## Background
Many of our customers sit down four to a meal on weekdays and eight at weekends. They have neither the floor for a long table nor a cupboard for its loose parts. We want a round dining table that extends to an oval, to stand with the dark-brown wooden chairs of our range. We expect to sell 300 a year, made to order.

We are a general furniture workshop. We veneer, turn, steam-bend, upholster, stain and spray, and we machine board and solid timber on saws and CNC routers. Regular suppliers bring us glass, stone, castings, cut and bent metal, machined and moulded plastics, and furniture fittings.

## Goals
- Seat six closed and eight extended, with 600 mm of rim each.
- One person changes the size without tools. No hand force exceeds 80 N, nothing has to be stored elsewhere, and the floor is not scraped.
- A glass slides over every joint: no step above 0.5 mm, no gap above 1 mm.
- The top can be sanded and refinished twice, 1 mm in all, and keep its colour.
- Factory cost of at most €1,500, fittings and labour included.

## Constraints
- Closed, at most 1.55 m across; extended, at most 2.2 m long; surface 740 to 780 mm above the floor.
- Chair seats are 450 mm high, so sitters need 620 mm of clear height for 250 mm in from the rim, all round.
- It carries 750 N in the middle without damage, and does not tip under 300 N pressed down 50 mm in from the rim, anywhere.
- At most 70 kg. Two people take it through a 750 mm clear doorway, using hand tools if need be.
- Heated rooms, 35 to 60 percent relative humidity over the year.

---

## What eight diners and one doorway ask for

Six places of 600 mm need a circle of only 1,146 mm, but places on a circle narrow towards the middle. I take 1,372 mm, which gives each sitter 718 mm of rim. One more place on each long side takes a 610 mm insert, so the table extends to 1,982 mm and eight people get 691 mm each.

Three load cases matter: 750 N in the middle, 300 N near the rim at full extension, and an uneven floor on which two opposite feet carry everything.

## Where the extra length lives

| Choice | Taken | Rejected | Why it loses |
|---|---|---|---|
| Insert | Leaf that folds and stays under the top | Loose leaf | 0.61 × 1.372 × 0.022 m at 620 kg/m³ is 11.4 kg, or 112 N to lift, and it needs a cupboard |
| | | One-piece leaf stored below | At its edges the closed top is 1,229 mm long, so each corner sticks out 72 mm |
| Base | Fixed in the centre | Legs under each half | They scrape the floor |
| Top | 22 mm solid walnut | Veneer or stained wood | 1 mm of sanding goes through the colour |
| | | 30 mm walnut | Adds 11.5 kg to 60 kg and passes the limit |
| Slides | Bought, linked by cable | Shop-made wooden runners with a rack | More making and fitting in every table, against the cost aim |

The top can't be much thinner either. The leaf's 16 mm hinges leave 3 mm of wood above their bores, and sanding takes 1 mm of that.

## Folding past the hub

The leaf turns on a 12 mm rod along the table and lies folded in a well between the frame rails. If it folded in the middle, the rod would be 172 mm off centre. The hanging panel would then pass 137 to 159 mm off centre and reach down to 552 mm above the floor, straight into the hub, whose edge is at 155 mm.

I move the fold 190 mm off centre, which makes the parts 496 and 876 mm long. The rod moves out to 314 mm and the fold edge dips to 598 mm, well outside the hub. The folded leaf is 876 mm long in a 944 mm well, so fingers have 34 mm at each end. The long part rocks on two crowned rests and clears the hub's edge by about 4 mm.

## One pull, both ends

The leaf's rod is fixed in the frame, so both halves have to clear it. Each slide's cable ties its two runners together, and one pull moves both ends equally. Travel is 345 mm a half: 305 mm for the leaf and 40 mm more. The seam tabs project 16 mm from both sides, so 8 mm stays free as the leaf swings. With the leaf in, each 600 mm runner keeps 395 mm in its track.

## Feet that hold the end down

At full travel the 300 N acts 981 mm from the centre. Against 589 N of table, feet less than 331 mm from the centreline would let it tip. Mine stand at 428 mm, and their toes stay 52 mm inside the closed rim.

Four walnut legs splay from a plywood hub. Each narrows from 140 × 61 mm, measured level, to 44 × 32 mm at the foot. On an uneven floor one foot carries (750 + 589)/2 = 670 N. At 0.489 m from the tenon's root that is 328 Nm. The tenon is 105 × 45 mm, less a 9 mm cutter relief, so its stress is 328,000/(45 × 96²/6) = 4.7 MPa, counting nothing for the shoulder. With the grain slanting across the tenon I estimate failure near 10 MPa, so this joint needs a test. A 30 mm tenon would bear 328,000/(30 × 96²/6) = 7.1 MPa, too thin a margin where a break drops the table. The leg's nose widens from 12 mm radius at the foot to 22 mm at the top; with 12 mm there too, the flanks would curve in to 37 mm at the tenon's outer end. The mortises leave 15 mm of hub beside their outer corners, which the test must cover.

The legs are glued in. Four M8 bolts separate the base from the frame, because the whole table is 762 mm high and won't go straight through a 750 mm doorway.

## Wood that moves

Between 35 and 60 percent humidity, walnut's moisture changes by about 4 points, which moves it 1.1 percent across the grain. The grain runs along the seams in all four panels, so the seams keep their length and the rims stay in line. Each half moves 7.5 mm the other way. Its rails are therefore fixed by a round hole near the seam and slots further out, and its battens by a round hole in the middle and slots at the ends. The stowed leaf has 5 mm a side to its brackets and needs 3.4 mm.

## Level seams

Twenty steel tabs bridge the seams and the fold. Their tongues are 0.3 mm low and ramped, so they slip under the next panel without lifting it. Four bought cam locks draw the seams shut.

## Pieces and processes

At 300 a year no mould or die pays.

| Pieces | Material | Process | What it asks of the shape |
|---|---|---|---|
| Top halves, leaf parts | Walnut | Edge-glued, machined, sanded, varnished | 4 mm of wood above the screw pilots |
| Legs | Walnut | Routed from two sides, varnished | No undercuts; relieved shoulders |
| Frame rails, under-top rails, battens | Walnut | Sawn or routed, drilled, varnished | Flat stock; straight bores |
| Hub, two like layers | 18 mm plywood | Routed, painted, glue faces masked | Relieved mortise corners |
| Saddles, brackets, rests | Acetal | Milled, drilled in jigs | One 25 mm sheet for all |
| Pivot rod | Mild steel | Sawn, zinc plated | Stock 12 mm bar |
| Tabs | S355 steel, 4 mm | Laser-cut, drilled, ground, tumbled, zinc plated | Flat outline |

Slides, hinges, locks, glides, bumpers, dowels and screws are bought.

## Building from the floor up

1. Glue the hub layers and legs; fit glides and rests.
2. Bolt on the cross rails; dowel and screw the long rails to them.
3. Screw on the slides, then bolt the under-top rails to the runners.
4. Hinge the leaf on the bench, fit its hardware, rod and brackets, lay it in the frame and screw the brackets to the cross rails.
5. Lower the halves onto their rails, screw them from below and fit the locks.

## Check against the brief

| Target | Verdict |
|---|---|
| Places | Met: 718 mm closed, 691 mm extended |
| Size and height | Met: 1,372 mm of 1,550 closed, 1,982 of 2,200 extended, and 762 high, between 740 and 780 |
| Nothing stored elsewhere, no tools, floor not scraped | Met: the leaf folds away under the top, the locks have finger knobs, and the base stays where it stands |
| Hand force 80 N | To be tested; I estimate 40 N to raise the leaf and 60 N to stow it |
| Gap 1 mm | Met at the seams drawn tight, where two 0.2 mm arrises open 0.4 mm. To be tested at the fold: 0.5 + 2 × 0.2 = 0.9 mm at the surface, where arrises of 0.5 mm would make it 1.5 mm; the hinges' 0.5 mm is to be measured on the first table |
| Step 0.5 mm | To be tested; the tabs alone allow 0.3 mm |
| Refinishing | Met: solid colour, 2 mm left above the hinges after sanding |
| Knee room | Missed at the four legs, which stand in it; elsewhere 650 mm at the lowest rail. Feet drawn in to 686 − 250 = 436 mm from the centre would stand only 436/√2 = 308 mm from the centreline, under the 331 mm needed, and let the table tip. Turned towards the ends, with glides 28 mm inside the toes and the 300 × 636/(300 + 589) = 215 mm needed sideways, they would reach √(408² − 215²) = 347 mm, only 5 percent to spare |
| 750 N in the middle | To be tested, the leg joint above all |
| Tipping | Met: 300 × 0.553 = 166 Nm against 589 × 0.428 = 252 Nm |
| Mass | Met: 60 kg of the 70 allowed |
| Doorway | Met: the base is 669 mm high with its rests; the top and frame are 142 mm thick, and are carried extended, so that the leaf is locked in and can't swing out |
| Humidity | Met for the panels, whose movement the slots and the well take; to be tested at the legs' tenons, which the glued plywood holds still over 105 mm |
| Cost | Not costed; served by bought slides, a painted plywood hub and one acetal sheet. Materials, fittings and labour have to be priced against the €1,500 before release |

One more weak spot stays open. The end may sink about 20 mm under 300 N, an estimate to measure on the first table. Before release the bending of the runners and their rails has to be worked out, and I need to know from you how much sinking you allow.

I don't accept another either: until the halves close on it, about 2 kg on the open leaf's fold starts it folding, and a leaning hand goes down with it. A catch on the near long rail must hold the short part down until a hand frees it; its strength, and a place clear of the swinging leaf, have to be worked out.

The model that follows doesn't yet have the catch, which holds up its release. Will you accept four legs in the knee room?

design.py (build123d, millimetres) builds the pieces and their assembly, and ends with product, the parts list, where each made piece names the folder of its shop programs.

FILE: design.py
"""Round-to-oval walnut dining table with equalized ball-bearing slides and a butterfly leaf, drawn extended."""
from math import asin, atan2, cos, degrees, hypot, radians, sin, tan

from build123d import *

# Top and leaf: each panel is glued up from boards about 100 wide, grain along y, and drawn as one piece
HEIGHT, RADIUS, TOP_T = 762, 686, 22
EASE, ARRIS = 2, 0.2  # the rim is rounded; seams and fold close to a hairline
LEAF_W = 610
FOLD_Y = -190  # the fold lies off centre, so that the leaf swings down past the legs
UNDER, SEAM = HEIGHT - TOP_T, LEAF_W / 2
SHORT_L, LONG_L = RADIUS + FOLD_Y, RADIUS - FOLD_Y
GRIP_L, GRIP_W, GRIP_DEEP, GRIP_IN = 140, 16, 8, 35  # finger grooves underneath
PILOT_4, CLEAR_4, SINK_4, PILOT_5, CLEAR_5, SINK_5 = 2.8, 4.5, 8, 3.5, 5.5, 10  # for 4 and 5 mm wood screws
PILOT_DEEP, LONG_PILOT_DEEP = 18, 22
PAD_D, PAD_T = 20, 3  # firm bumpers that carry the open leaf on the long rails
WASHER_D, LARGE_WASHER_D, WASHER_T = 10, 15, 1  # M5
THICK_WASHER_T = 2  # DIN 7349 under the rail bolts: it spreads their pull on the wood and keeps their tips off the slide's track

# Frame round the leaf well
RAIL_T, LONG_RAIL_L, LONG_RAIL_H = 22, 800, 50
WELL_X, WELL_Y = 335, 472  # the leaf has room to swell between its brackets, and fingers have room at its ends
FRAME_TOP = UNDER - PAD_T
FRAME_LOW, FRAME_Y = FRAME_TOP - LONG_RAIL_H, WELL_Y + RAIL_T
CROSS_X, CROSS_TOP = WELL_X + RAIL_T / 2, FRAME_TOP - 3
CROSS_END = 50  # straight part before the taper
JOINT_Z, JOINT_PITCH, JOINT_SCREW = (FRAME_LOW + CROSS_TOP) / 2, 13, 60  # a screw between two dowels
DOWEL_D, DOWEL_L, DOWEL_FACE = 10, 40, 14  # DOWEL_FACE: the length that enters a board's face
BOLT_L, BOLT_HOLE, BARREL_D, BARREL_L, BARREL_HOLE, BARREL_IN = 80, 9, 12, 20, 12.2, 35  # M8 into cross dowels

# Hub of two plywood layers, glued up with the legs into a base that unbolts from the frame; it lies below the leaf's swing
HUB_TOP, HUB_T, HUB_L, HUB_W, HUB_R = 620, 18, 740, 310, 30
HUB_H, HUB_MIDDLE_L, HUB_END_W, HUB_BOLT_Y = 2 * HUB_T, 380, 220, 80

# Legs
LEG_ANGLES = (45, 135, 225, 315)
HEEL_R, FOOT_L, FOOT_T, TOE_R = 590, 44, 32, 6
INNER_LEAN, OUTER_LEAN = 42, 36.3  # the leg's top stays under the hub
LEG_T, NOSE_R, FOOT_NOSE_R = 61, 22, 12  # blunt at the top, so that the flanks stay outside the tenon
GLIDE_D, GLIDE_T, GLIDE_SINK, GLIDE_R = 22, 5, 1, HEEL_R + FOOT_T / 2  # screwed on
LEG_H = HUB_TOP - HUB_H - GLIDE_T
LEG_IN = LEG_H * tan(radians(INNER_LEAN))
LEG_W = FOOT_L + LEG_IN - LEG_H * tan(radians(OUTER_LEAN))
TENON_L, TENON_T, GLUE_GAP = 105, 45, 0.1  # through both layers of the hub, flush with the leg's inner edge
TENON_RELIEF, MORTISE_RELIEF = 9, 4.5  # radii that let the cutters clear the inside corners
MORTISE_R, MORTISE_L, MORTISE_W = HEEL_R - LEG_IN + TENON_L / 2, TENON_L + GLUE_GAP, TENON_T + GLUE_GAP
# A leg is drawn lying along x on its inner edge; SOLE is the floor under it, x pointing outward from the heel
SOLE = Plane((0, 0, 0), x_dir=(-sin(radians(INNER_LEAN)), cos(radians(INNER_LEAN)), 0), z_dir=(cos(radians(INNER_LEAN)), sin(radians(INNER_LEAN)), 0))

# Bought self-equalizing table slides: a fixed track with one runner for each half. In each slide a cable loop over two pulleys
# moves the runners equally and oppositely; balls, cages and pulleys are left undrawn
TRACK_H, TRACK_D, SLIDE_D, RUNNER_L, RUNNER_OFF, STRIP_T = 40, 16, 24, 600, 11, 7.5
TRACK_Z = FRAME_TOP - TRACK_H / 2
TRACK_SCREW_X = [105 * k for k in range(-3, 4)]
RUNNER_BOLT_X = [70 + 65 * k for k in range(4)]
OPEN = 40  # each half runs this far past the leaf, so that the swinging leaf's tabs pass its own
STROKE, PULLEY_X = SEAM + OPEN, LONG_RAIL_L / 2 - 20

# Rails under the top halves; x counts from the seam
TOP_RAIL_H, TOP_RAIL_END, BEVEL, BEVEL_R = 38, 374, 40, 20
TOP_RAIL_START = 25
TOP_RAIL_Y = FRAME_Y + SLIDE_D + RAIL_T / 2
TOP_SCREW_X, TOP_RAIL_WEB = (45, 167, 289), 20
SLOT_PLAY, HEAD_ROOM = 6, 1  # slots let the wood move across its grain; room round a washer

# Battens across the grain stiffen the overhanging ends and keep them flat; they pass over the cross rails and the stowed leaf
TOP_BATTEN_L, TOP_BATTEN_W, TOP_BATTEN_T, TOP_BATTEN_X, TOP_BATTEN_Y = 540, 70, 20, 325, 150
DIP_Y, DIP_Z = TOP_BATTEN_Y + TOP_BATTEN_W / 2 + 10, UNDER - TOP_BATTEN_T - 4  # the cross rails dip under them

# Bought table locks, one near each end of a seam: a hook turns behind the keeper's stud and draws the seam shut
LOCK_Y, LOCK_IN, LOCK_TURN = 577, 14, 90
LOCK_L, LOCK_W, LOCK_T, LOCK_SCREW_Y = 24, 52, 2.5, 18
STUD_D, STUD_IN = 6, 9
CAM_DROP, CAM_T, CAM_ARM, CAM_THROW = 5, 3, 50, 2.5
HOOK_W, HOOK_START, HOOK_ARC, HOOK_BITE = 6, 120, 100, 0.04  # shut, the hook is sprung by its bite and has a fifth of its wedge to spare

# Leaf pivot, rests, battens and seam tabs
PIVOT_Y, PIVOT_DROP = (FOLD_Y - LONG_L / 2) / 2, 13  # the folded leaf lies centred in the well
PIVOT_Z = UNDER - PIVOT_DROP
ROD_D, ROD_L, ROD_HOLE = 12, 2 * WELL_X - 1, 12.3
BLOCK_T, BLOCK_W, BLOCK_R, BLOCK_SCREW_Y = 25, 56, 10, 19  # saddles, brackets and rests are cut from one acetal sheet
SADDLE_X, SADDLE_FOOT, SADDLE_FILLET = SEAM - BLOCK_T / 2, 8, 4.5
BRACKET_DROP, BRACKET_SCREW_DROP, BRACKET_R = 30, 20, 5
BRACKET_BORE, BRACKET_SINK = 10, 5  # counterbores, so that the brackets take the same screw as the slide tracks
# The stowed leaf lies on two rests. When its upper half is lifted, the lower half rocks on them, so that its end rises over the far rail
REST_X, REST_Y, REST_CROWN, REST_SCREW = 180, -25, 40, 60
FACE_GAP = 1  # the hinges stop the folded show faces this far apart
REST_H = UNDER - 2 * (PIVOT_DROP + TOP_T) - FACE_GAP - HUB_TOP
BATTEN_L, BATTEN_W, BATTEN_T, BATTEN_R, BATTEN_WEB, BATTEN_END = 560, 40, 15, 10, 8, 30
SHORT_BATTEN, LONG_BATTEN = 210, 580  # from the fold
BUMPER_X = 250
TAB_L, TAB_W, TAB_T, TAB_R, TAB_OUT, TAB_SCREW_X = 66, 30, 4, 5, 16, (16, 40)
TAB_LAND, TAB_RAMP, TAB_PLAY = 2, 15, 0.3  # a tab slips under the next panel without lifting it
RIM_TAB_Y, FOLD_TAB_Y = (655, -620), (-250, -165, 130, 215)  # staggered, to pass each other; each seam has one on either side of the fold
MIDDLE_TAB_Y, FOLD_TAB_X = 40, -45  # on the leaves: under the middle of the halves, and across the fold beside the middle hinge

# Bought concealed barrel hinges: two crossed links a hinge, measured from the fold's upper edge
HINGE_D, HINGE_HOLE, HINGE_L, HINGE_X, FOLD_GAP = 16, 15.9, 18, (-254, 0, 254), 0.5
LINK_T, LINK_W, LINK_PIN_D = 2.5, 3.4, 2
LINK_PIN, LINK_KNEE, LINK_CROSS, LINK_TAIL = Vector(0, -2, -5.5), Vector(0, -4, -11), Vector(0, 0, -15), Vector(0, -12, -11.5)
LINK_ARM = LINK_CROSS - LINK_PIN
LINK_SWING = degrees(asin((FACE_GAP / 2 - LINK_PIN.Z) / LINK_ARM.length) - atan2(LINK_ARM.Z, LINK_ARM.Y))  # folds the leaf through 180 degrees
LINK_TAIL_OPEN = LINK_PIN + LINK_ARM.rotate(Axis.X, LINK_SWING) + (LINK_TAIL - LINK_CROSS).rotate(Axis.X, 180 - LINK_SWING)

X, Y, Z = Vector(1, 0, 0), Vector(0, 1, 0), Vector(0, 0, 1)
LOW, HIGH = (Align.CENTER, Align.CENTER, Align.MIN), (Align.CENTER, Align.CENTER, Align.MAX)
BOTH, TURN = (-1, 1), Rot(0, 0, 180)


def holes(points, along, d, depth, countersink=0):
    """Rows of a hole table; each table gives a piece its holes and the assembly its fasteners."""
    return [{"at": tuple(p), "along": tuple(along), "d": d, "depth": depth, "countersink": countersink} for p in points]


def drill(table):
    for h in table:
        with Locations(Plane(h["at"], z_dir=-Vector(h["along"]))):
            Cylinder(h["d"] / 2, h["depth"], align=HIGH, mode=Mode.SUBTRACT)
            if sink := h["countersink"]:
                Cone(h["d"] / 2, sink / 2, (sink - h["d"]) / 2, align=HIGH, mode=Mode.SUBTRACT)


def on_leg(radius, down=0, side=0):
    """A point of the leg, by its distance from the table's axis and below the hub."""
    return SOLE.from_local_coords((radius - HEEL_R, side, LEG_H - down))


def batten_screws(length):
    return [(k * (length / 2 - BATTEN_END), 0, 0) for k in (-1, 0, 1)]


def pilots(places, points, d):
    """Pilots in a panel's underside, for fittings at these places."""
    return holes([(p * Pos(q)).position for p in places for q in points], Z, d, PILOT_DEEP)


def leaf_seams(length):
    """Each side of a leaf is laid out like a top half's seam, so that its tabs and locks meet theirs."""
    return [Pos(0, length - RADIUS) * r * Pos(-SEAM, 0) for r in (Rot(), TURN)]


def leaf_tabs(length):
    return [p * Pos(0, y) for p, y in zip(leaf_seams(length), RIM_TAB_Y)] + [Pos(FOLD_TAB_X, 0) * Rot(0, 0, 90)]


def fitting_pilots(tabs, locks):
    return pilots(tabs, [(x, 0, 0) for x in TAB_SCREW_X], PILOT_4) + pilots(locks, [(0, s * LOCK_SCREW_Y, 0) for s in BOTH], PILOT_4)


# Places of the fittings under each panel; of two locks' places the second is the keeper's
TOP_TABS, TOP_LOCKS = [Pos(0, y) for y in RIM_TAB_Y + FOLD_TAB_Y], [Pos(LOCK_IN, s * LOCK_Y) for s in (1, -1)]
TOP_BATTENS = [Pos(TOP_BATTEN_X, s * TOP_BATTEN_Y) for s in BOTH]
SHORT_TABS = leaf_tabs(SHORT_L)
LONG_TABS = leaf_tabs(LONG_L) + [p * Pos(0, s * MIDDLE_TAB_Y) for p, s in zip(leaf_seams(LONG_L), (1, -1))]
SHORT_LOCKS, LONG_LOCKS = ([p * q for p, q in zip(leaf_seams(length), TOP_LOCKS)] for length in (SHORT_L, LONG_L))

# Holes of the fixings
RAIL_PILOTS = holes([(x, s * TOP_RAIL_Y, 0) for x in TOP_SCREW_X for s in BOTH], Z, PILOT_5, PILOT_DEEP)
TOP_BATTEN_PILOTS = pilots(TOP_BATTENS, batten_screws(TOP_BATTEN_L), PILOT_5)
TOP_PILOTS = RAIL_PILOTS + TOP_BATTEN_PILOTS + fitting_pilots(TOP_TABS, TOP_LOCKS)
LONG_PILOTS = pilots([Pos(0, LONG_BATTEN)], batten_screws(BATTEN_L), PILOT_5) + fitting_pilots(LONG_TABS, LONG_LOCKS)
SHORT_PILOTS = (pilots([Pos(0, SHORT_BATTEN)], batten_screws(BATTEN_L), PILOT_5) + fitting_pilots(SHORT_TABS, SHORT_LOCKS)
                + holes([(s * SADDLE_X, FOLD_Y - PIVOT_Y + t * BLOCK_SCREW_Y, 0) for s in BOTH for t in BOTH], Z, PILOT_4, PILOT_DEEP))
HINGE_HOLES = holes([(x, FOLD_GAP / 2, TOP_T / 2) for x in HINGE_X], Y, HINGE_HOLE, HINGE_L)
LEG_HOLES = holes([on_leg(GLIDE_R, LEG_H)], SOLE.z_dir, PILOT_4, LONG_PILOT_DEEP)
HUB_HOLES = (holes([(s * CROSS_X, t * HUB_BOLT_Y, 0) for s in BOTH for t in BOTH], Z, BOLT_HOLE, HUB_T)
             + holes([(s * REST_X, REST_Y + t * BLOCK_SCREW_Y, 0) for s in BOTH for t in BOTH], Z, CLEAR_5, HUB_T, SINK_5))
# The frame rails keep the table's heights; the cross rail is drilled through, so that one piece serves both ends
CROSS_HOLES = (holes([(RAIL_T / 2, s * HUB_BOLT_Y, HUB_TOP + BARREL_IN) for s in BOTH], -X, BARREL_HOLE, RAIL_T)
               + holes([(0, s * HUB_BOLT_Y, HUB_TOP) for s in BOTH], Z, BOLT_HOLE, BOLT_L - HUB_H + 2)
               + holes([(RAIL_T / 2, PIVOT_Y + s * BLOCK_SCREW_Y, PIVOT_Z - BRACKET_SCREW_DROP) for s in BOTH], -X, PILOT_4, RAIL_T))
for s in BOTH:
    CROSS_HOLES += holes([(0, s * WELL_Y, JOINT_Z + t * JOINT_PITCH) for t in BOTH], -s * Y, DOWEL_D, DOWEL_L - DOWEL_FACE + 1)
    CROSS_HOLES += holes([(0, s * WELL_Y, JOINT_Z)], -s * Y, PILOT_5, JOINT_SCREW - RAIL_T + 1)
LONG_RAIL_HOLES = (holes([(s * CROSS_X, 0, JOINT_Z + t * JOINT_PITCH) for s in BOTH for t in BOTH], Y, DOWEL_D, DOWEL_FACE + 1)
                   + holes([(s * CROSS_X, RAIL_T, JOINT_Z) for s in BOTH], -Y, CLEAR_5, RAIL_T, SINK_5)
                   + holes([(x, RAIL_T, TRACK_Z) for x in TRACK_SCREW_X], -Y, PILOT_4, RAIL_T))
RUNNER_HOLES = holes([(x, RAIL_T / 2, TRACK_Z - UNDER) for x in RUNNER_BOLT_X], -Y, CLEAR_5, RAIL_T)
REST_HOLES = holes([(s * BLOCK_SCREW_Y, 0, BLOCK_T / 2) for s in BOTH], Y, 4, REST_SCREW - HUB_H + 2)
SADDLE_HOLES = holes([(s * BLOCK_SCREW_Y, PIVOT_DROP - SADDLE_FOOT, BLOCK_T / 2) for s in BOTH], Y, CLEAR_4, SADDLE_FOOT, SINK_4)
BRACKET_BORES = holes([(s * BLOCK_SCREW_Y, -BRACKET_SCREW_DROP, BLOCK_T) for s in BOTH], -Z, BRACKET_BORE, BRACKET_SINK)
BRACKET_HOLES = holes([Vector(h["at"]) - Z * BRACKET_SINK for h in BRACKET_BORES], -Z, CLEAR_4, BLOCK_T - BRACKET_SINK, SINK_4)
TAB_HOLES = holes([(x, 0, -TAB_T) for x in TAB_SCREW_X], Z, CLEAR_4, TAB_T, SINK_4)
LOCK_HOLES = holes([(0, s * LOCK_SCREW_Y, -LOCK_T) for s in BOTH], Z, CLEAR_4, LOCK_T, SINK_4)
GLIDE_HOLES = holes([(0, 0, GLIDE_SINK - GLIDE_T)], Z, CLEAR_4, GLIDE_T, SINK_4)


# Made pieces

def make_top_half():
    with BuildPart() as top:
        Cylinder(RADIUS, TOP_T, align=LOW)
        fillet(top.edges().filter_by(GeomType.CIRCLE), EASE)
        split(bisect_by=Plane.YZ)
        split(bisect_by=Plane((ARRIS, 0, TOP_T), z_dir=(1, 0, -1)))  # the seam's arris
        with BuildSketch(), Locations((RADIUS - GRIP_IN, 0)):
            SlotOverall(GRIP_L, GRIP_W, rotation=90)
        extrude(amount=GRIP_DEEP, mode=Mode.SUBTRACT)
        drill(TOP_PILOTS)
    return top.part


def leaf(length, table):
    with BuildPart() as panel:
        with Locations((0, FOLD_GAP / 2)):
            Box(LEAF_W, length - FOLD_GAP / 2, TOP_T, align=(Align.CENTER, Align.MIN, Align.MIN))
        chamfer(panel.edges().group_by(Axis.Z)[-1].sort_by(Axis.Y)[:-1], ARRIS)
        fillet(panel.edges().filter_by(Axis.X).group_by(Axis.Y)[-1], EASE)
        drill(table + HINGE_HOLES)
    return panel.part


def make_short_leaf():
    """The half that the hand lifts; the long one follows it."""
    with BuildPart() as panel:
        add(leaf(SHORT_L, SHORT_PILOTS))
        with BuildSketch(), Locations((0, SHORT_L - GRIP_IN)):
            SlotOverall(GRIP_L, GRIP_W)
        extrude(amount=GRIP_DEEP, mode=Mode.SUBTRACT)
    return panel.part


def make_long_leaf():
    return leaf(LONG_L, LONG_PILOTS)


def leg_section(width, thick, nose):
    """A level section: a flat inner edge, and flanks that curve in to a round nose."""
    reach, narrowing = width - nose - EASE, thick / 2 - nose
    flank = nose + (reach**2 + narrowing**2) / (2 * narrowing)
    turn = Vector(reach, flank - thick / 2).normalized()
    meet = Vector(width - nose, 0) + turn * nose
    with BuildSketch() as section:
        with BuildLine():
            for s in BOTH:
                corner = TangentArc((0, s * (thick / 2 - EASE)), (EASE, s * thick / 2), tangent=(0, s))
                TangentArc(corner @ 1, (meet.X, s * meet.Y), tangent=(1, 0))
            ThreePointArc((meet.X, -meet.Y), (width, 0), meet)
            Line((0, EASE - thick / 2), (0, thick / 2 - EASE))
        make_face()
    return section.sketch


def leg_outline(spare=0.3):
    """The side view with the tenon, and with spare wood outside the nose."""
    inner = HEEL_R - LEG_IN
    outer = inner + TENON_L
    with BuildSketch() as outline:
        with BuildLine():
            side = Polyline(on_leg(outer), on_leg(inner + LEG_W + spare), on_leg(HEEL_R + FOOT_L + spare, LEG_H), on_leg(HEEL_R, LEG_H),
                            on_leg(inner), on_leg(inner, -HUB_H), on_leg(outer, -HUB_H), on_leg(outer, -2 * TENON_RELIEF))
            ThreePointArc(side @ 1, on_leg(outer - TENON_RELIEF, -TENON_RELIEF), side @ 0)
        make_face()
        fillet(outline.vertices().sort_by(Axis.X)[0], TOE_R)
    return outline.sketch


def leg_blade():
    with BuildPart() as blade:
        with BuildSketch(SOLE):
            add(leg_section(FOOT_L, FOOT_T, FOOT_NOSE_R))
        with BuildSketch(SOLE.offset(LEG_H)), Locations((-LEG_IN, 0)):
            add(leg_section(LEG_W, LEG_T, NOSE_R))
        loft(ruled=True)
    return blade.part


def make_leg():
    with BuildPart() as leg:
        add(leg_blade())
        with BuildSketch(SOLE.offset(LEG_H)), Locations((MORTISE_R - HEEL_R, 0)):
            Rectangle(TENON_L, TENON_T)
        extrude(amount=HUB_H)
        with BuildSketch():  # the toe is rounded off, and the tenon relieved
            add(leg_outline())
        extrude(amount=LEG_T, both=True, mode=Mode.INTERSECT)
        drill(LEG_HOLES)
    return leg.part


def mortise():
    with BuildSketch() as hole:
        with Locations((MORTISE_R, 0)):
            Rectangle(MORTISE_L, MORTISE_W)
            with GridLocations(MORTISE_L, MORTISE_W - 2 * MORTISE_RELIEF, 2, 2):
                Circle(MORTISE_RELIEF)
    return hole.sketch


def make_hub():
    side = [(HUB_L / 2, HUB_END_W / 2), (HUB_MIDDLE_L / 2, HUB_W / 2), (-HUB_MIDDLE_L / 2, HUB_W / 2), (-HUB_L / 2, HUB_END_W / 2)]
    with BuildPart() as hub:
        with BuildSketch() as outline:
            Polygon(*side, *[(-x, -y) for x, y in side], align=None)
            fillet(outline.vertices(), HUB_R)
            with Locations(*[Rot(0, 0, a) for a in LEG_ANGLES]):
                add(mortise(), mode=Mode.SUBTRACT)
        extrude(amount=HUB_T)
        drill(HUB_HOLES)
    return hub.part


def make_cross_rail():
    side = [(HUB_END_W / 2, HUB_TOP), (WELL_Y - CROSS_END, FRAME_LOW), (WELL_Y, FRAME_LOW), (WELL_Y, CROSS_TOP), (DIP_Y + CROSS_END, CROSS_TOP), (DIP_Y, DIP_Z)]
    with BuildPart() as rail:
        with BuildSketch(Plane.YZ) as outline:
            Polygon(*side, *[(-y, z) for y, z in reversed(side)], align=None)
            fillet(outline.vertices().filter_by(lambda v: HUB_W / 2 < abs(v.X) < WELL_Y - 1), BEVEL_R)
        extrude(amount=RAIL_T / 2, both=True)
        drill(CROSS_HOLES)
    return rail.part


def make_long_rail():
    with BuildPart() as rail:
        with Locations((0, RAIL_T / 2, FRAME_LOW)):
            Box(LONG_RAIL_L, RAIL_T, LONG_RAIL_H, align=LOW)
        drill(LONG_RAIL_HOLES)
    return rail.part


def make_top_rail():
    corner = TOP_RAIL_END - TOP_RAIL_H / tan(radians(BEVEL))
    with BuildPart() as rail:
        with BuildSketch(Plane.XZ) as outline:
            Polygon((TOP_RAIL_START, 0), (TOP_RAIL_START, -TOP_RAIL_H), (corner, -TOP_RAIL_H), (TOP_RAIL_END, 0), align=None)
            fillet(outline.vertices().sort_by(Axis.X)[-2], BEVEL_R)
        extrude(amount=RAIL_T / 2, both=True)
        for width, level in ((CLEAR_5, 0), (WASHER_D + HEAD_ROOM, -TOP_RAIL_WEB)):
            with BuildSketch(Plane.XY.offset(level)):
                with Locations((TOP_SCREW_X[0], 0)):
                    Circle(width / 2)
                with Locations(*[(x, 0) for x in TOP_SCREW_X[1:]]):
                    SlotCenterToCenter(SLOT_PLAY, width)
            extrude(amount=-TOP_RAIL_H, mode=Mode.SUBTRACT)
        drill(RUNNER_HOLES)
    return rail.part

def batten(length, wide, thick):
    first, middle, last = batten_screws(length)
    with BuildPart() as strip:
        with BuildSketch():
            RectangleRounded(length, wide, BATTEN_R)
        extrude(amount=-thick)
        for width, level in ((CLEAR_5, 0), (LARGE_WASHER_D + HEAD_ROOM, -BATTEN_WEB)):
            with BuildSketch(Plane.XY.offset(level)):
                with Locations(middle):
                    Circle(width / 2)
                with Locations(first, last):
                    SlotCenterToCenter(SLOT_PLAY, width)
            extrude(amount=-thick, mode=Mode.SUBTRACT)
    return strip.part


def make_batten():
    return batten(BATTEN_L, BATTEN_W, BATTEN_T)


def make_top_batten():
    return batten(TOP_BATTEN_L, TOP_BATTEN_W, TOP_BATTEN_T)


def make_rest():
    with BuildPart() as rest:
        with BuildSketch() as outline:
            with Locations((0, REST_H - REST_CROWN)):
                Circle(REST_CROWN)
            Rectangle(BLOCK_W, 2 * REST_H, align=(Align.CENTER, Align.MIN), mode=Mode.INTERSECT)
            fillet(outline.vertices().filter_by(lambda v: v.Y > 1), BRACKET_R)
        extrude(amount=BLOCK_T)
        drill(REST_HOLES)
    return rest.part

def make_saddle():
    with BuildPart() as saddle:
        with BuildSketch() as outline:
            Circle(BLOCK_R)
            Rectangle(2 * BLOCK_R, PIVOT_DROP, align=(Align.CENTER, Align.MIN))
            with Locations((0, PIVOT_DROP - SADDLE_FOOT / 2)):
                Rectangle(BLOCK_W, SADDLE_FOOT)
            fillet(outline.vertices().filter_by(lambda v: abs(v.X) < BLOCK_W / 4 and v.Y > 1), SADDLE_FILLET)
        extrude(amount=BLOCK_T)
        Hole(ROD_HOLE / 2)
        drill(SADDLE_HOLES)
    return saddle.part


def make_bracket():
    with BuildPart() as bracket:
        with BuildSketch(), Locations((0, (BLOCK_R - BRACKET_DROP) / 2)):
            RectangleRounded(BLOCK_W, BLOCK_R + BRACKET_DROP, BRACKET_R)
        extrude(amount=BLOCK_T)
        Hole(ROD_HOLE / 2)
        drill(BRACKET_BORES + BRACKET_HOLES)
    return bracket.part


def make_pivot_rod():
    with BuildPart() as rod:
        Cylinder(ROD_D / 2, ROD_L, rotation=(0, 90, 0))
    return rod.part


def make_tab():
    with BuildPart() as tab:
        with BuildSketch(), Locations((TAB_L / 2 - TAB_OUT, 0)):
            RectangleRounded(TAB_L, TAB_W, TAB_R)
        extrude(amount=-TAB_T)
        with BuildSketch(Plane.XZ), Locations((-TAB_OUT, TAB_LAND - TAB_T)):  # lead-in under the next panel
            Rectangle(TAB_OUT, TAB_T, rotation=TAB_RAMP, align=Align.MIN)
        extrude(amount=TAB_W, both=True, mode=Mode.SUBTRACT)
        Box(TAB_OUT, TAB_W, TAB_PLAY, align=(Align.MAX, Align.CENTER, Align.MAX), mode=Mode.SUBTRACT)
        drill(TAB_HOLES)
    return tab.part


# Bought parts

def runner_section(play):
    with BuildSketch() as section:
        with Locations((7.5, 0)):
            Rectangle(11 - 2 * play, 14 - 2 * play)
        with Locations((15, 0)):
            Rectangle(6, 9 - 2 * play)
    return section.sketch


def make_slide_track():
    with BuildPart() as track:
        Box(LONG_RAIL_L, TRACK_D, TRACK_H, align=(Align.CENTER, Align.MIN, Align.CENTER))
        with BuildSketch(Plane.YZ), GridLocations(0, 2 * RUNNER_OFF, 1, 2):
            add(runner_section(0))
        extrude(amount=LONG_RAIL_L, both=True, mode=Mode.SUBTRACT)
        with BuildSketch(Plane.XZ):  # the runners' stop lugs travel in these windows
            with Locations(*[(s * (STROKE / 2 - RUNNER_L / 2 + 4), s * RUNNER_OFF) for s in BOTH]):
                Rectangle(STROKE + 12, 8)
        extrude(amount=-3, mode=Mode.SUBTRACT)
        with BuildSketch(Plane.XZ):  # the cable's groove
            SlotCenterToCenter(2 * PULLEY_X, 2 * RUNNER_OFF + 2)
            SlotCenterToCenter(2 * PULLEY_X, 2 * RUNNER_OFF - 2, mode=Mode.SUBTRACT)
        extrude(amount=-2, mode=Mode.SUBTRACT)
        drill(holes([(x, TRACK_D, 0) for x in TRACK_SCREW_X], -Y, CLEAR_4, TRACK_D, SINK_4))
    return track.part


def make_slide_runner():
    with BuildPart() as runner:
        with BuildSketch(Plane.YZ):
            add(runner_section(0.05))
        extrude(amount=RUNNER_L / 2, both=True)
        with Locations(((RUNNER_BOLT_X[0] + RUNNER_BOLT_X[-1]) / 2, SLIDE_D - STRIP_T / 2, -RUNNER_OFF / 2)):  # mounting strip, tapped level with the track's middle
            Box(RUNNER_BOLT_X[-1] - RUNNER_BOLT_X[0] + 40, STRIP_T, 2 * RUNNER_OFF)
        with Locations((5 - RUNNER_L / 2, 1.5, 0)):  # stop lug
            Box(10, 2, 7)
        drill(holes([(x, SLIDE_D, -RUNNER_OFF) for x in RUNNER_BOLT_X], -Y, 5, STRIP_T))
    return runner.part


def slot(points, width):
    for a, b in zip(points, points[1:]):
        SlotCenterPoint(((a.Y + b.Y) / 2, (a.Z + b.Z) / 2), (b.Y, b.Z), width)


def make_hinge_barrel():
    """A fork: one cheek holds a link's fixed pin, the other guides the crossing link's sliding pin."""
    with BuildPart() as barrel:
        with Locations((0, -FOLD_GAP / 2, -TOP_T / 2)):
            Cylinder(HINGE_D / 2, HINGE_L, rotation=(90, 0, 0), align=LOW)
            Box(2 * LINK_T + 0.1, 2 * HINGE_L - 6, HINGE_D, mode=Mode.SUBTRACT)
        drill(holes([LINK_PIN], X, LINK_PIN_D + 0.1, HINGE_D))
        with BuildSketch(Plane.YZ):
            slot([LINK_TAIL, LINK_TAIL_OPEN], LINK_PIN_D + 0.1)
        extrude(amount=-HINGE_D, mode=Mode.SUBTRACT)
    return barrel.part


def make_hinge_link(centre_pin):
    tail = LINK_TAIL.rotate(Axis.Z, 180)
    with BuildPart() as link:
        with BuildSketch(Plane.YZ):
            slot([LINK_PIN, LINK_KNEE, LINK_CROSS, tail], LINK_W)
        extrude(amount=LINK_T)
        with Locations(LINK_PIN, tail):
            Cylinder(LINK_PIN_D / 2, LINK_T + 2, rotation=(0, 90, 0), align=LOW)
        if centre_pin:
            with Locations(LINK_CROSS):
                Cylinder(LINK_PIN_D / 2, 2 * LINK_T, rotation=(0, 90, 0))
        else:
            drill(holes([LINK_CROSS], X, LINK_PIN_D + 0.1, LINK_T))
    return link.part


def lock_plate():
    with BuildPart() as plate:
        with BuildSketch():
            RectangleRounded(LOCK_L, LOCK_W, TAB_R)
        extrude(amount=-LOCK_T)
        drill(LOCK_HOLES)
    return plate.part


def make_lock_base():
    with BuildPart() as base:
        add(lock_plate())
        Cylinder(STUD_D, CAM_DROP, align=HIGH)  # the shouldered rivet that the cam turns on
        Cylinder(STUD_D / 2, CAM_DROP + CAM_T, align=HIGH)
        with Locations((0, 0, -CAM_DROP - CAM_T)):
            Cylinder(STUD_D - 1, 1.5, align=HIGH)
    return base.part


def make_lock_cam():
    """Drawn shut. The hook is an arc off the rivet's centre, too flat a wedge to slip back."""
    with BuildPart() as cam:
        with BuildSketch(Plane.XY.offset(-CAM_DROP)):
            with BuildLine(mode=Mode.PRIVATE):
                hook = CenterArc((0, CAM_THROW), hypot(LOCK_IN + STUD_IN, CAM_THROW) + (STUD_D + HOOK_W) / 2 - HOOK_BITE, HOOK_START, HOOK_ARC)
            SlotArc(hook, HOOK_W)
            SlotCenterPoint(hook @ 1 / 2, hook @ 1, HOOK_W + 2)
            SlotCenterPoint((CAM_ARM / 2, 0), (CAM_ARM, 0), 2 * HOOK_W)
            Circle(1.5 * STUD_D)
            Circle(STUD_D / 2 + 0.05, mode=Mode.SUBTRACT)
        extrude(amount=-CAM_T)
        with Locations((CAM_ARM, 0, -CAM_DROP)):  # finger knob
            Cylinder(HOOK_W - 1, 4 * CAM_T, align=HIGH)
    return cam.part


def make_keeper():
    with BuildPart() as keeper:
        add(lock_plate())
        with Locations((STUD_IN - LOCK_IN, 0)):
            Cylinder(STUD_D / 2, CAM_DROP + CAM_T + 2, align=HIGH)
    return keeper.part


def screw(d, length, head, height, countersunk=False, key=0, point=0):
    """A screw with its bearing face on z = 0; key is its hexagon socket, point the length of a cutting tip."""
    with BuildPart() as body:
        with BuildSketch(Plane.XZ):
            crown = [(d / 2, -height), (head / 2, 0), (0, 0)] if countersunk else [(d / 2, 0), (head / 2, 0), (head / 2, height / 2), (head / 3, height), (0, height)]
            tip = [(0.1 * d, -length), (d / 2, point - length)] if point else [(0.4 * d, -length), (d / 2, 0.1 * d - length)]
            Polygon((0, -length), *tip, *crown, align=None)
        revolve()
        with BuildSketch(Plane.XY.offset(0 if countersunk else height)):
            if key:
                RegularPolygon(key / 2, 6, major_radius=False)
            else:
                Rectangle(0.8 * d, d / 5)
                Rectangle(d / 5, 0.8 * d)
        extrude(amount=-0.7 * height, mode=Mode.SUBTRACT)
    return body.part


def wood_screw(d, length):
    return screw(d, length, 2 * d, d / 2, countersunk=True, point=1.2 * d)


def pan_screw(length):
    return screw(4.8, length, 9.1, 4, point=3.8)


def make_washer(d, thick=WASHER_T):
    with BuildPart() as washer:
        Cylinder(d / 2, thick, align=LOW)
        Hole(5.3 / 2)
    return washer.part


def make_cross_dowel():
    with BuildPart() as barrel:
        Cylinder(BARREL_D / 2, BARREL_L, align=HIGH)
        chamfer(barrel.edges().filter_by(GeomType.CIRCLE), 0.5)
        with Locations((0, 0, -BARREL_L / 2)):
            Cylinder(4, 2 * BARREL_D, rotation=(0, 90, 0), mode=Mode.SUBTRACT)
        Box(2 * BARREL_D, 1.5, 3, mode=Mode.SUBTRACT)
    return barrel.part


def make_dowel():
    with BuildPart() as dowel:
        Cylinder(DOWEL_D / 2, DOWEL_L)
        chamfer(dowel.edges().filter_by(GeomType.CIRCLE), 1.5)
        with PolarLocations(DOWEL_D / 2, 20, 9):  # glue flutes
            Cylinder(0.4, DOWEL_L, mode=Mode.SUBTRACT)
    return dowel.part


def make_pad():
    with BuildPart() as pad:
        Cylinder(PAD_D / 2, PAD_T, align=HIGH)
        fillet(pad.edges().sort_by(Axis.Z)[0], EASE)
    return pad.part


def make_glide():
    with BuildPart() as glide:
        Cylinder(GLIDE_D / 2, GLIDE_T, align=HIGH)
        fillet(glide.edges().sort_by(Axis.Z)[0], EASE)
        drill(holes([(0, 0, -GLIDE_T)], Z, SINK_4, GLIDE_SINK) + GLIDE_HOLES)
    return glide.part


def seats(place, table, lift=0):
    """Where the fasteners of these holes sit, lift above each mouth."""
    return [place * Plane(h["at"], z_dir=-Vector(h["along"])).location * Pos(0, 0, lift) for h in table]


def sized(table, d):
    return [h for h in table if h["d"] == d]


if __name__ == "__main__":
    legs = [Rot(0, 0, a) * Pos(HEEL_R, 0, GLIDE_T) * SOLE.location.inverse() for a in LEG_ANGLES]
    glides = [Rot(0, 0, a) * Pos(GLIDE_R, 0, GLIDE_T) for a in LEG_ANGLES]
    hubs = [Pos(0, 0, HUB_TOP - z) for z in (HUB_H, HUB_T)]  # lower, upper
    rests = [Plane((s * REST_X - BLOCK_T / 2, REST_Y, HUB_TOP), x_dir=Y, z_dir=X).location for s in BOTH]
    crosses = [Pos(s * CROSS_X, 0, 0) for s in BOTH]
    longs = [r * Pos(0, WELL_Y, 0) for r in (Rot(), TURN)]  # far, near
    tracks = [r * Pos(0, FRAME_Y, TRACK_Z) for r in (Rot(), TURN)]
    halves = [r * Pos(SEAM, 0, UNDER) for r in (Rot(), TURN)]  # right, left
    short, long = Pos(0, FOLD_Y, UNDER) * TURN, Pos(0, FOLD_Y, UNDER)
    battens = [short * Pos(0, SHORT_BATTEN, 0), long * Pos(0, LONG_BATTEN, 0)]
    saddles, brackets = ([Plane((s * x, PIVOT_Y, PIVOT_Z), x_dir=-s * Y, z_dir=-s * X).location for s in BOTH] for x in (SEAM, WELL_X))
    panels = {"right half": (halves[0], TOP_TABS, TOP_LOCKS), "left half": (halves[1], TOP_TABS, TOP_LOCKS),
              "short leaf": (short, SHORT_TABS, SHORT_LOCKS), "long leaf": (long, LONG_TABS, LONG_LOCKS)}
    tabs = [p * q for p, places, _ in panels.values() for q in places]
    locks, keepers = ([p * places[k] for p, _, places in panels.values()] for k in (0, 1))
    fold = Vector(0, FOLD_Y, HEIGHT)
    hinges = [Pos(fold + X * x) for x in HINGE_X]

    top, leg, hub, cross, side, rail = make_top_half(), make_leg(), make_hub(), make_cross_rail(), make_long_rail(), make_top_rail()
    leaf_batten, top_batten, saddle, bracket, rest, tab = make_batten(), make_top_batten(), make_saddle(), make_bracket(), make_rest(), make_tab()
    track, runner, nut, dowel, pad = make_slide_track(), make_slide_runner(), make_cross_dowel(), make_dowel(), make_pad()
    glide, barrel, pin_link, eye_link = make_glide(), make_hinge_barrel(), make_hinge_link(True), make_hinge_link(False)
    lock_base, lock_cam, keeper, washer, large_washer = make_lock_base(), make_lock_cam(), make_keeper(), make_washer(WASHER_D), make_washer(LARGE_WASHER_D)
    thick_washer = make_washer(LARGE_WASHER_D, THICK_WASHER_T)
    bolt, rail_bolt, pan_38, pan_25 = screw(8, BOLT_L, 19, 3.3, key=5), screw(5, 30, 9.5, 2.75, key=3), pan_screw(38), pan_screw(25)
    wood = {size: wood_screw(*size) for size in ((4, 20), (4, 25), (4, 35), (5, JOINT_SCREW), (5, REST_SCREW))}
    washers = [p * Plane((x, s * (TOP_RAIL_Y + RAIL_T / 2), TRACK_Z - UNDER), z_dir=s * Y).location for p in halves for s in (1, -1) for x in RUNNER_BOLT_X]
    top_washers = [q for p in halves for q in seats(p, RAIL_PILOTS, TOP_RAIL_WEB)]
    batten_washers = [q for p, table in zip((*halves, short, long), (TOP_BATTEN_PILOTS, TOP_BATTEN_PILOTS, SHORT_PILOTS, LONG_PILOTS))
                      for q in seats(p, sized(table, PILOT_5), BATTEN_WEB)]
    on_washer = Pos(0, 0, WASHER_T)

    assembly = Compound(children=[
        *[p * hub for p in hubs],  # Hub
        *[p * leg for p in legs],  # Leg
        *[p * glide for p in glides],  # Glide
        *[q * wood[4, 25] for p in glides for q in seats(p, GLIDE_HOLES)],  # Glide screw
        *[p * rest for p in rests],  # Rest
        *[q * wood[5, REST_SCREW] for q in seats(hubs[0], sized(HUB_HOLES, CLEAR_5))],  # Rest screw
        *[p * cross for p in crosses],  # Cross rail
        *[p * side for p in longs],  # Long rail
        *[q * dowel for p in crosses for q in seats(p, sized(CROSS_HOLES, DOWEL_D), DOWEL_FACE - DOWEL_L / 2)],  # Dowel
        *[Plane((s * (CROSS_X + BARREL_L / 2), t * HUB_BOLT_Y, HUB_TOP + BARREL_IN), x_dir=Z, z_dir=s * X).location * nut for s in BOTH for t in BOTH],  # Cross dowel
        *[q * bolt for q in seats(hubs[0], sized(HUB_HOLES, BOLT_HOLE))],  # Bolt
        *[q * wood[5, JOINT_SCREW] for p in longs for q in seats(p, sized(LONG_RAIL_HOLES, CLEAR_5))],  # Frame screw
        *[Pos(s * BUMPER_X, t * (WELL_Y + RAIL_T / 2), UNDER) * pad for t in BOTH for s in BOTH],  # Bumper
        *[p * track for p in tracks],  # Slide track
        *[p * r * Pos(SEAM, 0, RUNNER_OFF) * runner for p in tracks for r in (Rot(), Rot(0, 180, 0))],  # Slide runner
        *[q * wood[4, 35] for p in longs for q in seats(p, sized(LONG_RAIL_HOLES, PILOT_4), TRACK_D)],  # Track screw
        *[p * Pos(0, s * TOP_RAIL_Y, 0) * rail for p in halves for s in (1, -1)],  # Top rail
        *[q * thick_washer for q in washers],  # Washer
        *[q * Pos(0, 0, THICK_WASHER_T) * rail_bolt for q in washers],  # Rail bolt
        short * make_short_leaf(),  # Short leaf-1
        long * make_long_leaf(),  # Long leaf-1
        *[p * r * barrel for r in (Rot(), TURN) for p in hinges],  # Hinge barrel
        *[p * pin_link for p in hinges],  # Hinge pin link
        *[p * TURN * eye_link for p in hinges],  # Hinge eye link
        *[p * leaf_batten for p in battens],  # Batten
        *[p * q * top_batten for p in halves for q in TOP_BATTENS],  # Top batten
        *[q * large_washer for q in batten_washers],  # Batten washer
        *[q * on_washer * pan_25 for q in batten_washers],  # Batten screw
        *[p * saddle for p in saddles],  # Saddle
        *[q * wood[4, 25] for p in saddles for q in seats(p, SADDLE_HOLES)],  # Saddle screw
        Pos(0, PIVOT_Y, PIVOT_Z) * make_pivot_rod(),  # Pivot rod-1
        *[p * bracket for p in brackets],  # Bracket
        *[q * wood[4, 35] for p in brackets for q in seats(p, BRACKET_HOLES)],  # Bracket screw
        *[p * top for p in halves],  # Top half
        *[q * washer for q in top_washers],  # Top washer
        *[q * on_washer * pan_38 for q in top_washers],  # Top screw
        *[p * tab for p in tabs],  # Tab
        *[q * wood[4, 20] for p in tabs for q in seats(p, TAB_HOLES)],  # Tab screw
        *[p * lock_base for p in locks],  # Lock base
        *[p * lock_cam for p in locks],  # Lock cam
        *[q * wood[4, 20] for p in locks for q in seats(p, LOCK_HOLES)],  # Lock screw
        *[p * keeper for p in keepers],  # Keeper
        *[q * wood[4, 20] for p in keepers for q in seats(p, LOCK_HOLES)],  # Keeper screw
    ])

    def n(name, *numbers):
        return [f"{name}-{k}" for k in numbers]

    def run(name, first, last):
        return n(name, *range(first, last + 1))

    def share(name, k, *counts):
        """The copies that the k-th panel carries, if the panels have so many in turn."""
        counts *= len(panels)
        return run(name, sum(counts[:k - 1]) + 1, sum(counts[:k]))

    def put(copies, way, travel=80):
        return {"put": copies, "from": list(way), "travel": travel}

    def made(name, material, finish):
        return {name: {"folder": name.lower().replace(" ", "_"), "material": material, "finish": finish}}

    def fittings(k):
        """What is screwed under the k-th panel on the bench, in order."""
        count = [len(places) for _, places, _ in panels.values()]
        return [share("Top batten", k, 2) if k < 3 else n("Batten", k - 2), share("Batten washer", k, 6, 6, 3, 3), share("Batten screw", k, 6, 6, 3, 3),
                share("Tab", k, *count), share("Tab screw", k, *[2 * c for c in count]), n("Keeper", k), share("Keeper screw", k, 2)]

    def body(k):
        return sum(fittings(k), []) + n("Lock base", k) + share("Lock screw", k, 2)

    def half_body(k, runners):
        return (n("Top half", k) + body(k) + n("Slide runner", *runners)
                + [c for name, each in (("Top rail", 2), ("Washer", 8), ("Rail bolt", 8), ("Top washer", 6), ("Top screw", 6)) for c in share(name, k, each)])

    def cable(track, ends, s):
        """One side of a slide's loop: from the upper runner's lug round a pulley to the lower runner's."""
        lug = SEAM - RUNNER_L / 2 + 5
        route = [(ends[0], lug + 5 * s, 1, s), ("base", s * PULLEY_X, 1, s), ("base", s * PULLEY_X, -1, -s), (ends[1], 5 * s - lug, -1, -s)]
        along = Plane(track).x_dir
        return {"d": 1.5, "finish": "zinc steel", "through": [[on, (track * Pos(x, 1, up * RUNNER_OFF)).position, along * way] for on, x, up, way in route]}

    order = [put(["Hub-1"], Z), put(["Hub-2"], Z), put(run("Leg", 1, 4), -Z), put(run("Glide", 1, 4), -Z, 10), put(run("Glide screw", 1, 4), -Z, 30),
             put(run("Rest", 1, 2), Z), put(run("Rest screw", 1, 4), -Z), put(run("Cross rail", 1, 2), Z),
             put(n("Cross dowel", 1, 2), -X), put(n("Cross dowel", 3, 4), X), put(run("Bolt", 1, 4), -Z, BOLT_L + 10)]
    for k, way, dowels, rails in ((1, Y, (3, 4, 7, 8), (1, 4)), (2, -Y, (1, 2, 5, 6), (2, 3))):
        fixings = [4 * r - j for r in rails for j in range(4)]
        order += [put(n("Dowel", *dowels), way), put(n("Long rail", k), way), put(share("Frame screw", k, 2), way),
                  put(n("Slide track", k) + share("Slide runner", k, 2), way), put(share("Track screw", k, len(TRACK_SCREW_X)), way),
                  put(n("Top rail", *rails), way), put(n("Washer", *fixings), way), put(n("Rail bolt", *fixings), way)]
    order += [{"group": "leaf", "steps": [
                  put(["Short leaf-1"], Z), *[put(n("Hinge barrel", k, k + 3) + n("Hinge pin link", k) + n("Hinge eye link", k), Y) for k in (1, 2, 3)], put(["Long leaf-1"], Y),
                  *[put(a + b, -Z) for a, b in zip(fittings(3), fittings(4))], put(run("Bumper", 1, 4), -Z), put(run("Saddle", 1, 2), -Z), put(run("Saddle screw", 1, 4), -Z),
                  put(["Pivot rod-1"], X, ROD_L + 20), put(["Bracket-1"], -X), put(["Bracket-2"], X)]},
              put(["@leaf"], Z, 150), *[{"put": n("Bracket screw", k, k + 1), "path": [list(way * 60), [0, 0, -60], [0, -500, 0]]} for k, way in ((1, X), (3, -X))]]
    for k, way in ((1, X), (2, -X)):
        order += [{"group": f"half {k}", "steps": [put(n("Top half", k), Z), *[put(copies, -Z) for copies in fittings(k)]]},
                  {"put": [f"@half {k}"], "path": [list(way * OPEN), list(Z * 100)]}]
    order += [put(run("Top washer", 1, 12), -Z), put(run("Top screw", 1, 12), -Z),
              *[put(n("Lock base", k) + n("Lock cam", k), -Z) for k in range(1, 5)], put(run("Lock screw", 1, 8), -Z)]

    slide = f"self-equalizing ball-bearing table slide {TRACK_H} x {LONG_RAIL_L}, two runners synchronised by cable, each opens {STROKE:.0f}, 120 kg a pair"
    free = {f"lock {k}": LOCK_TURN for k in range(1, 5)}
    # The short leaf is turned over by hand; the long one follows, riding first on the far rail and then on the rests
    swing = [(15, 19.5), (42, 42), (70, 67), (100, 83.5), (140, 101.5), (180, LINK_SWING)]
    product = {
        "name": "Walnut extension dining table with butterfly leaf",
        "yearly": 300,
        "pieces": {
            **{name: entry for piece in ("Top half", "Short leaf", "Long leaf", "Leg", "Top rail", "Long rail", "Cross rail", "Batten", "Top batten")
               for name, entry in made(piece, "walnut", "walnut").items()},
            **made("Hub", "plywood", "dark brown paint"),
            **made("Saddle", "acetal (POM)", "black plastic"),
            **made("Bracket", "acetal (POM)", "black plastic"),
            **made("Rest", "acetal (POM)", "black plastic"),
            **made("Pivot rod", "mild steel S235", "zinc steel"),
            **made("Tab", "structural steel S355", "zinc steel"),
            "Slide track": {"bought": slide, "material": "aluminium 6063-T6", "finish": "aluminium", "grams": 750},
            "Slide runner": {"bought": slide, "material": "steel C45", "finish": "zinc steel", "grams": 1100,
                             "threads": [{"male": False, "d": 5, "pitch": 0.8, "from": [x, SLIDE_D, -RUNNER_OFF], "to": [x, SLIDE_D - STRIP_T, -RUNNER_OFF]} for x in RUNNER_BOLT_X]},
            **{name: {"bought": f"concealed barrel hinge {HINGE_D} mm, 180 deg, knurled brass", "material": "brass", "finish": "brass", "grams": grams}
               for name, grams in (("Hinge barrel", 20), ("Hinge pin link", 1.8), ("Hinge eye link", 1.6))},
            **{name: {"bought": f"table leaf cam lock {LOCK_W} mm, draws {CAM_THROW}, zinc steel, 500 N", "material": "zinc steel", "finish": "zinc steel", "grams": grams}
               for name, grams in (("Lock base", 27), ("Lock cam", 32))},
            "Keeper": {"bought": f"keeper for table leaf cam lock {LOCK_W} mm, zinc steel, 500 N", "material": "zinc steel", "finish": "zinc steel", "grams": 25},
            "Bolt": {"bought": f"furniture connector bolt M8 x {BOLT_L}, 5 mm hex socket, zinc steel", "material": "zinc steel", "finish": "zinc steel", "grams": 32,
                     "threads": [{"male": True, "d": 8, "pitch": 1.25, "from": [0, 0, -BOLT_L], "to": [0, 0, -2]}]},
            "Cross dowel": {"bought": "cross dowel barrel nut M8, 12 x 20, slotted, steel", "material": "mild steel S235", "finish": "zinc steel", "grams": 14,
                            "threads": [{"male": False, "d": 8, "pitch": 1.25, "from": [-BARREL_D / 2, 0, -BARREL_L / 2], "to": [BARREL_D / 2, 0, -BARREL_L / 2]}]},
            "Dowel": {"bought": "wood dowel 10 x 40, beech, fluted", "material": "beech", "finish": "beech", "grams": 2},
            "Glide": {"bought": f"screw-on furniture glide {GLIDE_D} x {GLIDE_T}, nylon, 100 kg", "material": "PA6", "finish": "black plastic", "grams": 2},
            "Bumper": {"bought": f"self-adhesive furniture glide {PAD_D} x {PAD_T}, nylon", "material": "PA6", "finish": "black plastic", "grams": 1},
            "Batten washer": {"bought": "large or penny washer ISO7093 M5, 15 x 1, zinc steel", "material": "zinc steel", "finish": "zinc steel", "grams": 1.2},
            "Washer": {"bought": "thick washer DIN7349 M5, 15 x 2, black zinc steel", "material": "zinc steel", "finish": "blackened steel", "grams": 2.4},
            "Top washer": {"bought": "ISO7089 M5"},
            **{name: {"bought": size} for name, size in {
                "Glide screw": "WOOD 4x25", "Rail bolt": "ISO7380 M5x30", "Frame screw": f"WOOD 5x{JOINT_SCREW}", "Rest screw": f"WOOD 5x{REST_SCREW}",
                "Track screw": "WOOD 4x35", "Saddle screw": "WOOD 4x25", "Bracket screw": "WOOD 4x35", "Lock screw": "WOOD 4x20", "Keeper screw": "WOOD 4x20",
                "Tab screw": "WOOD 4x20", "Batten screw": "TAPPING 4.8x25", "Top screw": "TAPPING 4.8x38"}.items()},
        },
        "bodies": {"base": ["Hub-1"], "right half": half_body(1, (1, 4)), "left half": half_body(2, (2, 3)),
                   "short leaf": ["Short leaf-1", *body(3), *run("Hinge barrel", 1, 3), *run("Bumper", 1, 2), *run("Saddle", 1, 2), *run("Saddle screw", 1, 4)],
                   "long leaf": ["Long leaf-1", *body(4), *run("Hinge barrel", 4, 6), *run("Bumper", 3, 4)],
                   "pin links": run("Hinge pin link", 1, 3), "eye links": run("Hinge eye link", 1, 3), **{f"cam {k}": n("Lock cam", k) for k in range(1, 5)}},
        "joins": [
            ["Hub-1", "Hub-2", "glue"], *[[a, b, "glue"] for a in run("Leg", 1, 4) for b in run("Hub", 1, 2)],  # tenons
            *[[f"Dowel-{1 + k}", piece, "glue"] for k in range(8) for piece in (f"Cross rail-{k // 4 + 1}", f"Long rail-{2 - k // 2 % 2}")],
            *[[f"Bumper-{k + 1}", ("Short leaf-1", "Long leaf-1")[k // 2], "glue"] for k in range(4)],
            # Each knurled barrel is pushed in and then spread by its own expansion screw
            *[[f"Hinge barrel-{k + 1}", ("Short leaf-1", "Long leaf-1")[k // 3], "press"] for k in range(6)],
        ],
        "joints": [
            # Extended, all four locks hold the leaf's seams; closed, the halves' two locks take each other's keepers
            *[{"name": f"lock {k}", "type": "hinge", "on": on, "moves": f"cam {k}", "at": p.position - Z * CAM_DROP, "axis": Z, "range": [0, LOCK_TURN]}
              for k, (on, p) in enumerate(zip(panels, locks), 1)],
            {"name": "extend", "type": "slide", "on": "base", "moves": "right half", "at": [0, FRAME_Y + TRACK_D / 2, TRACK_Z + RUNNER_OFF], "axis": [1, 0, 0],
             "range": [-SEAM, OPEN], "after": {**free, "fold": LINK_SWING, "stow": 180}, "holds_by": ["Lock cam-1", "Keeper-4"]},
            {"name": "follow", "type": "slide", "on": "base", "moves": "left half", "at": [0, FRAME_Y + TRACK_D / 2, TRACK_Z - RUNNER_OFF], "axis": [-1, 0, 0],
             "range": [-SEAM, OPEN], "holds_by": ["Lock cam-2", "Keeper-3"]},
            {"name": "stow", "type": "hinge", "on": "base", "moves": "short leaf", "at": [0, PIVOT_Y, PIVOT_Z], "axis": [-1, 0, 0], "range": [0, 180],
             "after": {**free, "extend": OPEN, "fold": LINK_SWING}, "holds_by": "hand"},
            {"name": "fold", "type": "hinge", "on": "short leaf", "moves": "pin links", "at": fold + LINK_PIN, "axis": X, "range": [0, LINK_SWING],
             "after": {**free, "extend": OPEN}, "holds_by": "hand"},
            # "fold" is the swing of the hinges' links; with the next two joints it turns the long leaf through 180 degrees
            {"name": "link cross", "type": "hinge", "on": "pin links", "moves": "eye links", "at": fold + LINK_CROSS, "axis": X},
            {"name": "link end", "type": "hinge", "on": "eye links", "moves": "long leaf", "at": fold + LINK_PIN.rotate(Axis.Z, 180), "axis": X},
        ],
        "loops": [{"type": "slot", "between": pair, "at": fold + LINK_TAIL.rotate(Axis.Z, a), "axis": X, "along": (LINK_TAIL_OPEN - LINK_TAIL).normalized().rotate(Axis.Z, a)}
                  for pair, a in ((["short leaf", "eye links"], 0), (["long leaf", "pin links"], 180))],
        "couples": [{"follows": "follow", "drive": "extend", "ratio": 1, "cable": True}],
        "cables": [cable(p, ends, s) for p, ends in zip(tracks, (("right half", "left half"), ("left half", "right half"))) for s in BOTH],
        "stops": [{"joint": "extend", "at": -SEAM, "between": ["Top half-1", "Top half-2"]},
                  {"joint": "extend", "at": OPEN, "between": ["Slide runner-1", "Slide track-1"]},
                  {"joint": "stow", "at": 0, "between": ["Bumper-1", "Long rail-2"]},
                  {"joint": "stow", "at": 180, "between": ["Long leaf-1", "Rest-1"]},
                  {"joint": "fold", "at": 0, "between": ["Bumper-3", "Long rail-1"]},
                  {"joint": "fold", "at": LINK_SWING, "between": ["Hinge eye link-1", "Hinge barrel-1"]}],
        "order": order,
        "show": [{"move": free, "seconds": 0.4}, {"move": {"extend": OPEN}, "seconds": 0.5},
                 *[{"move": {"stow": stow, "fold": links}, "seconds": 0.5, "steady": True} for stow, links in swing],
                 {"move": {"extend": -SEAM}, "seconds": 1.6}, {"move": {"lock 1": 0, "lock 2": 0}, "seconds": 0.4}],
        "carries": [{"on": ["Top half-1", "Long leaf-1", "Top half-2"], "newtons": 1000}],
        "spec": {"size": [2 * RADIUS + LEAF_W, 2 * RADIUS, HEIGHT], "grams": 60000,
                 "work": [{"drive": "extend", "by": "hand", "out": "follow", "travel": STROKE}],
                 "loads": [{"on": "Long leaf-1", "newtons": 750, "way": -Z, "at": [0, 0, HEIGHT]},
                           {"on": "Top half-1", "newtons": 300, "way": -Z, "at": [SEAM + RADIUS - 50, 0, HEIGHT]}]},
    }
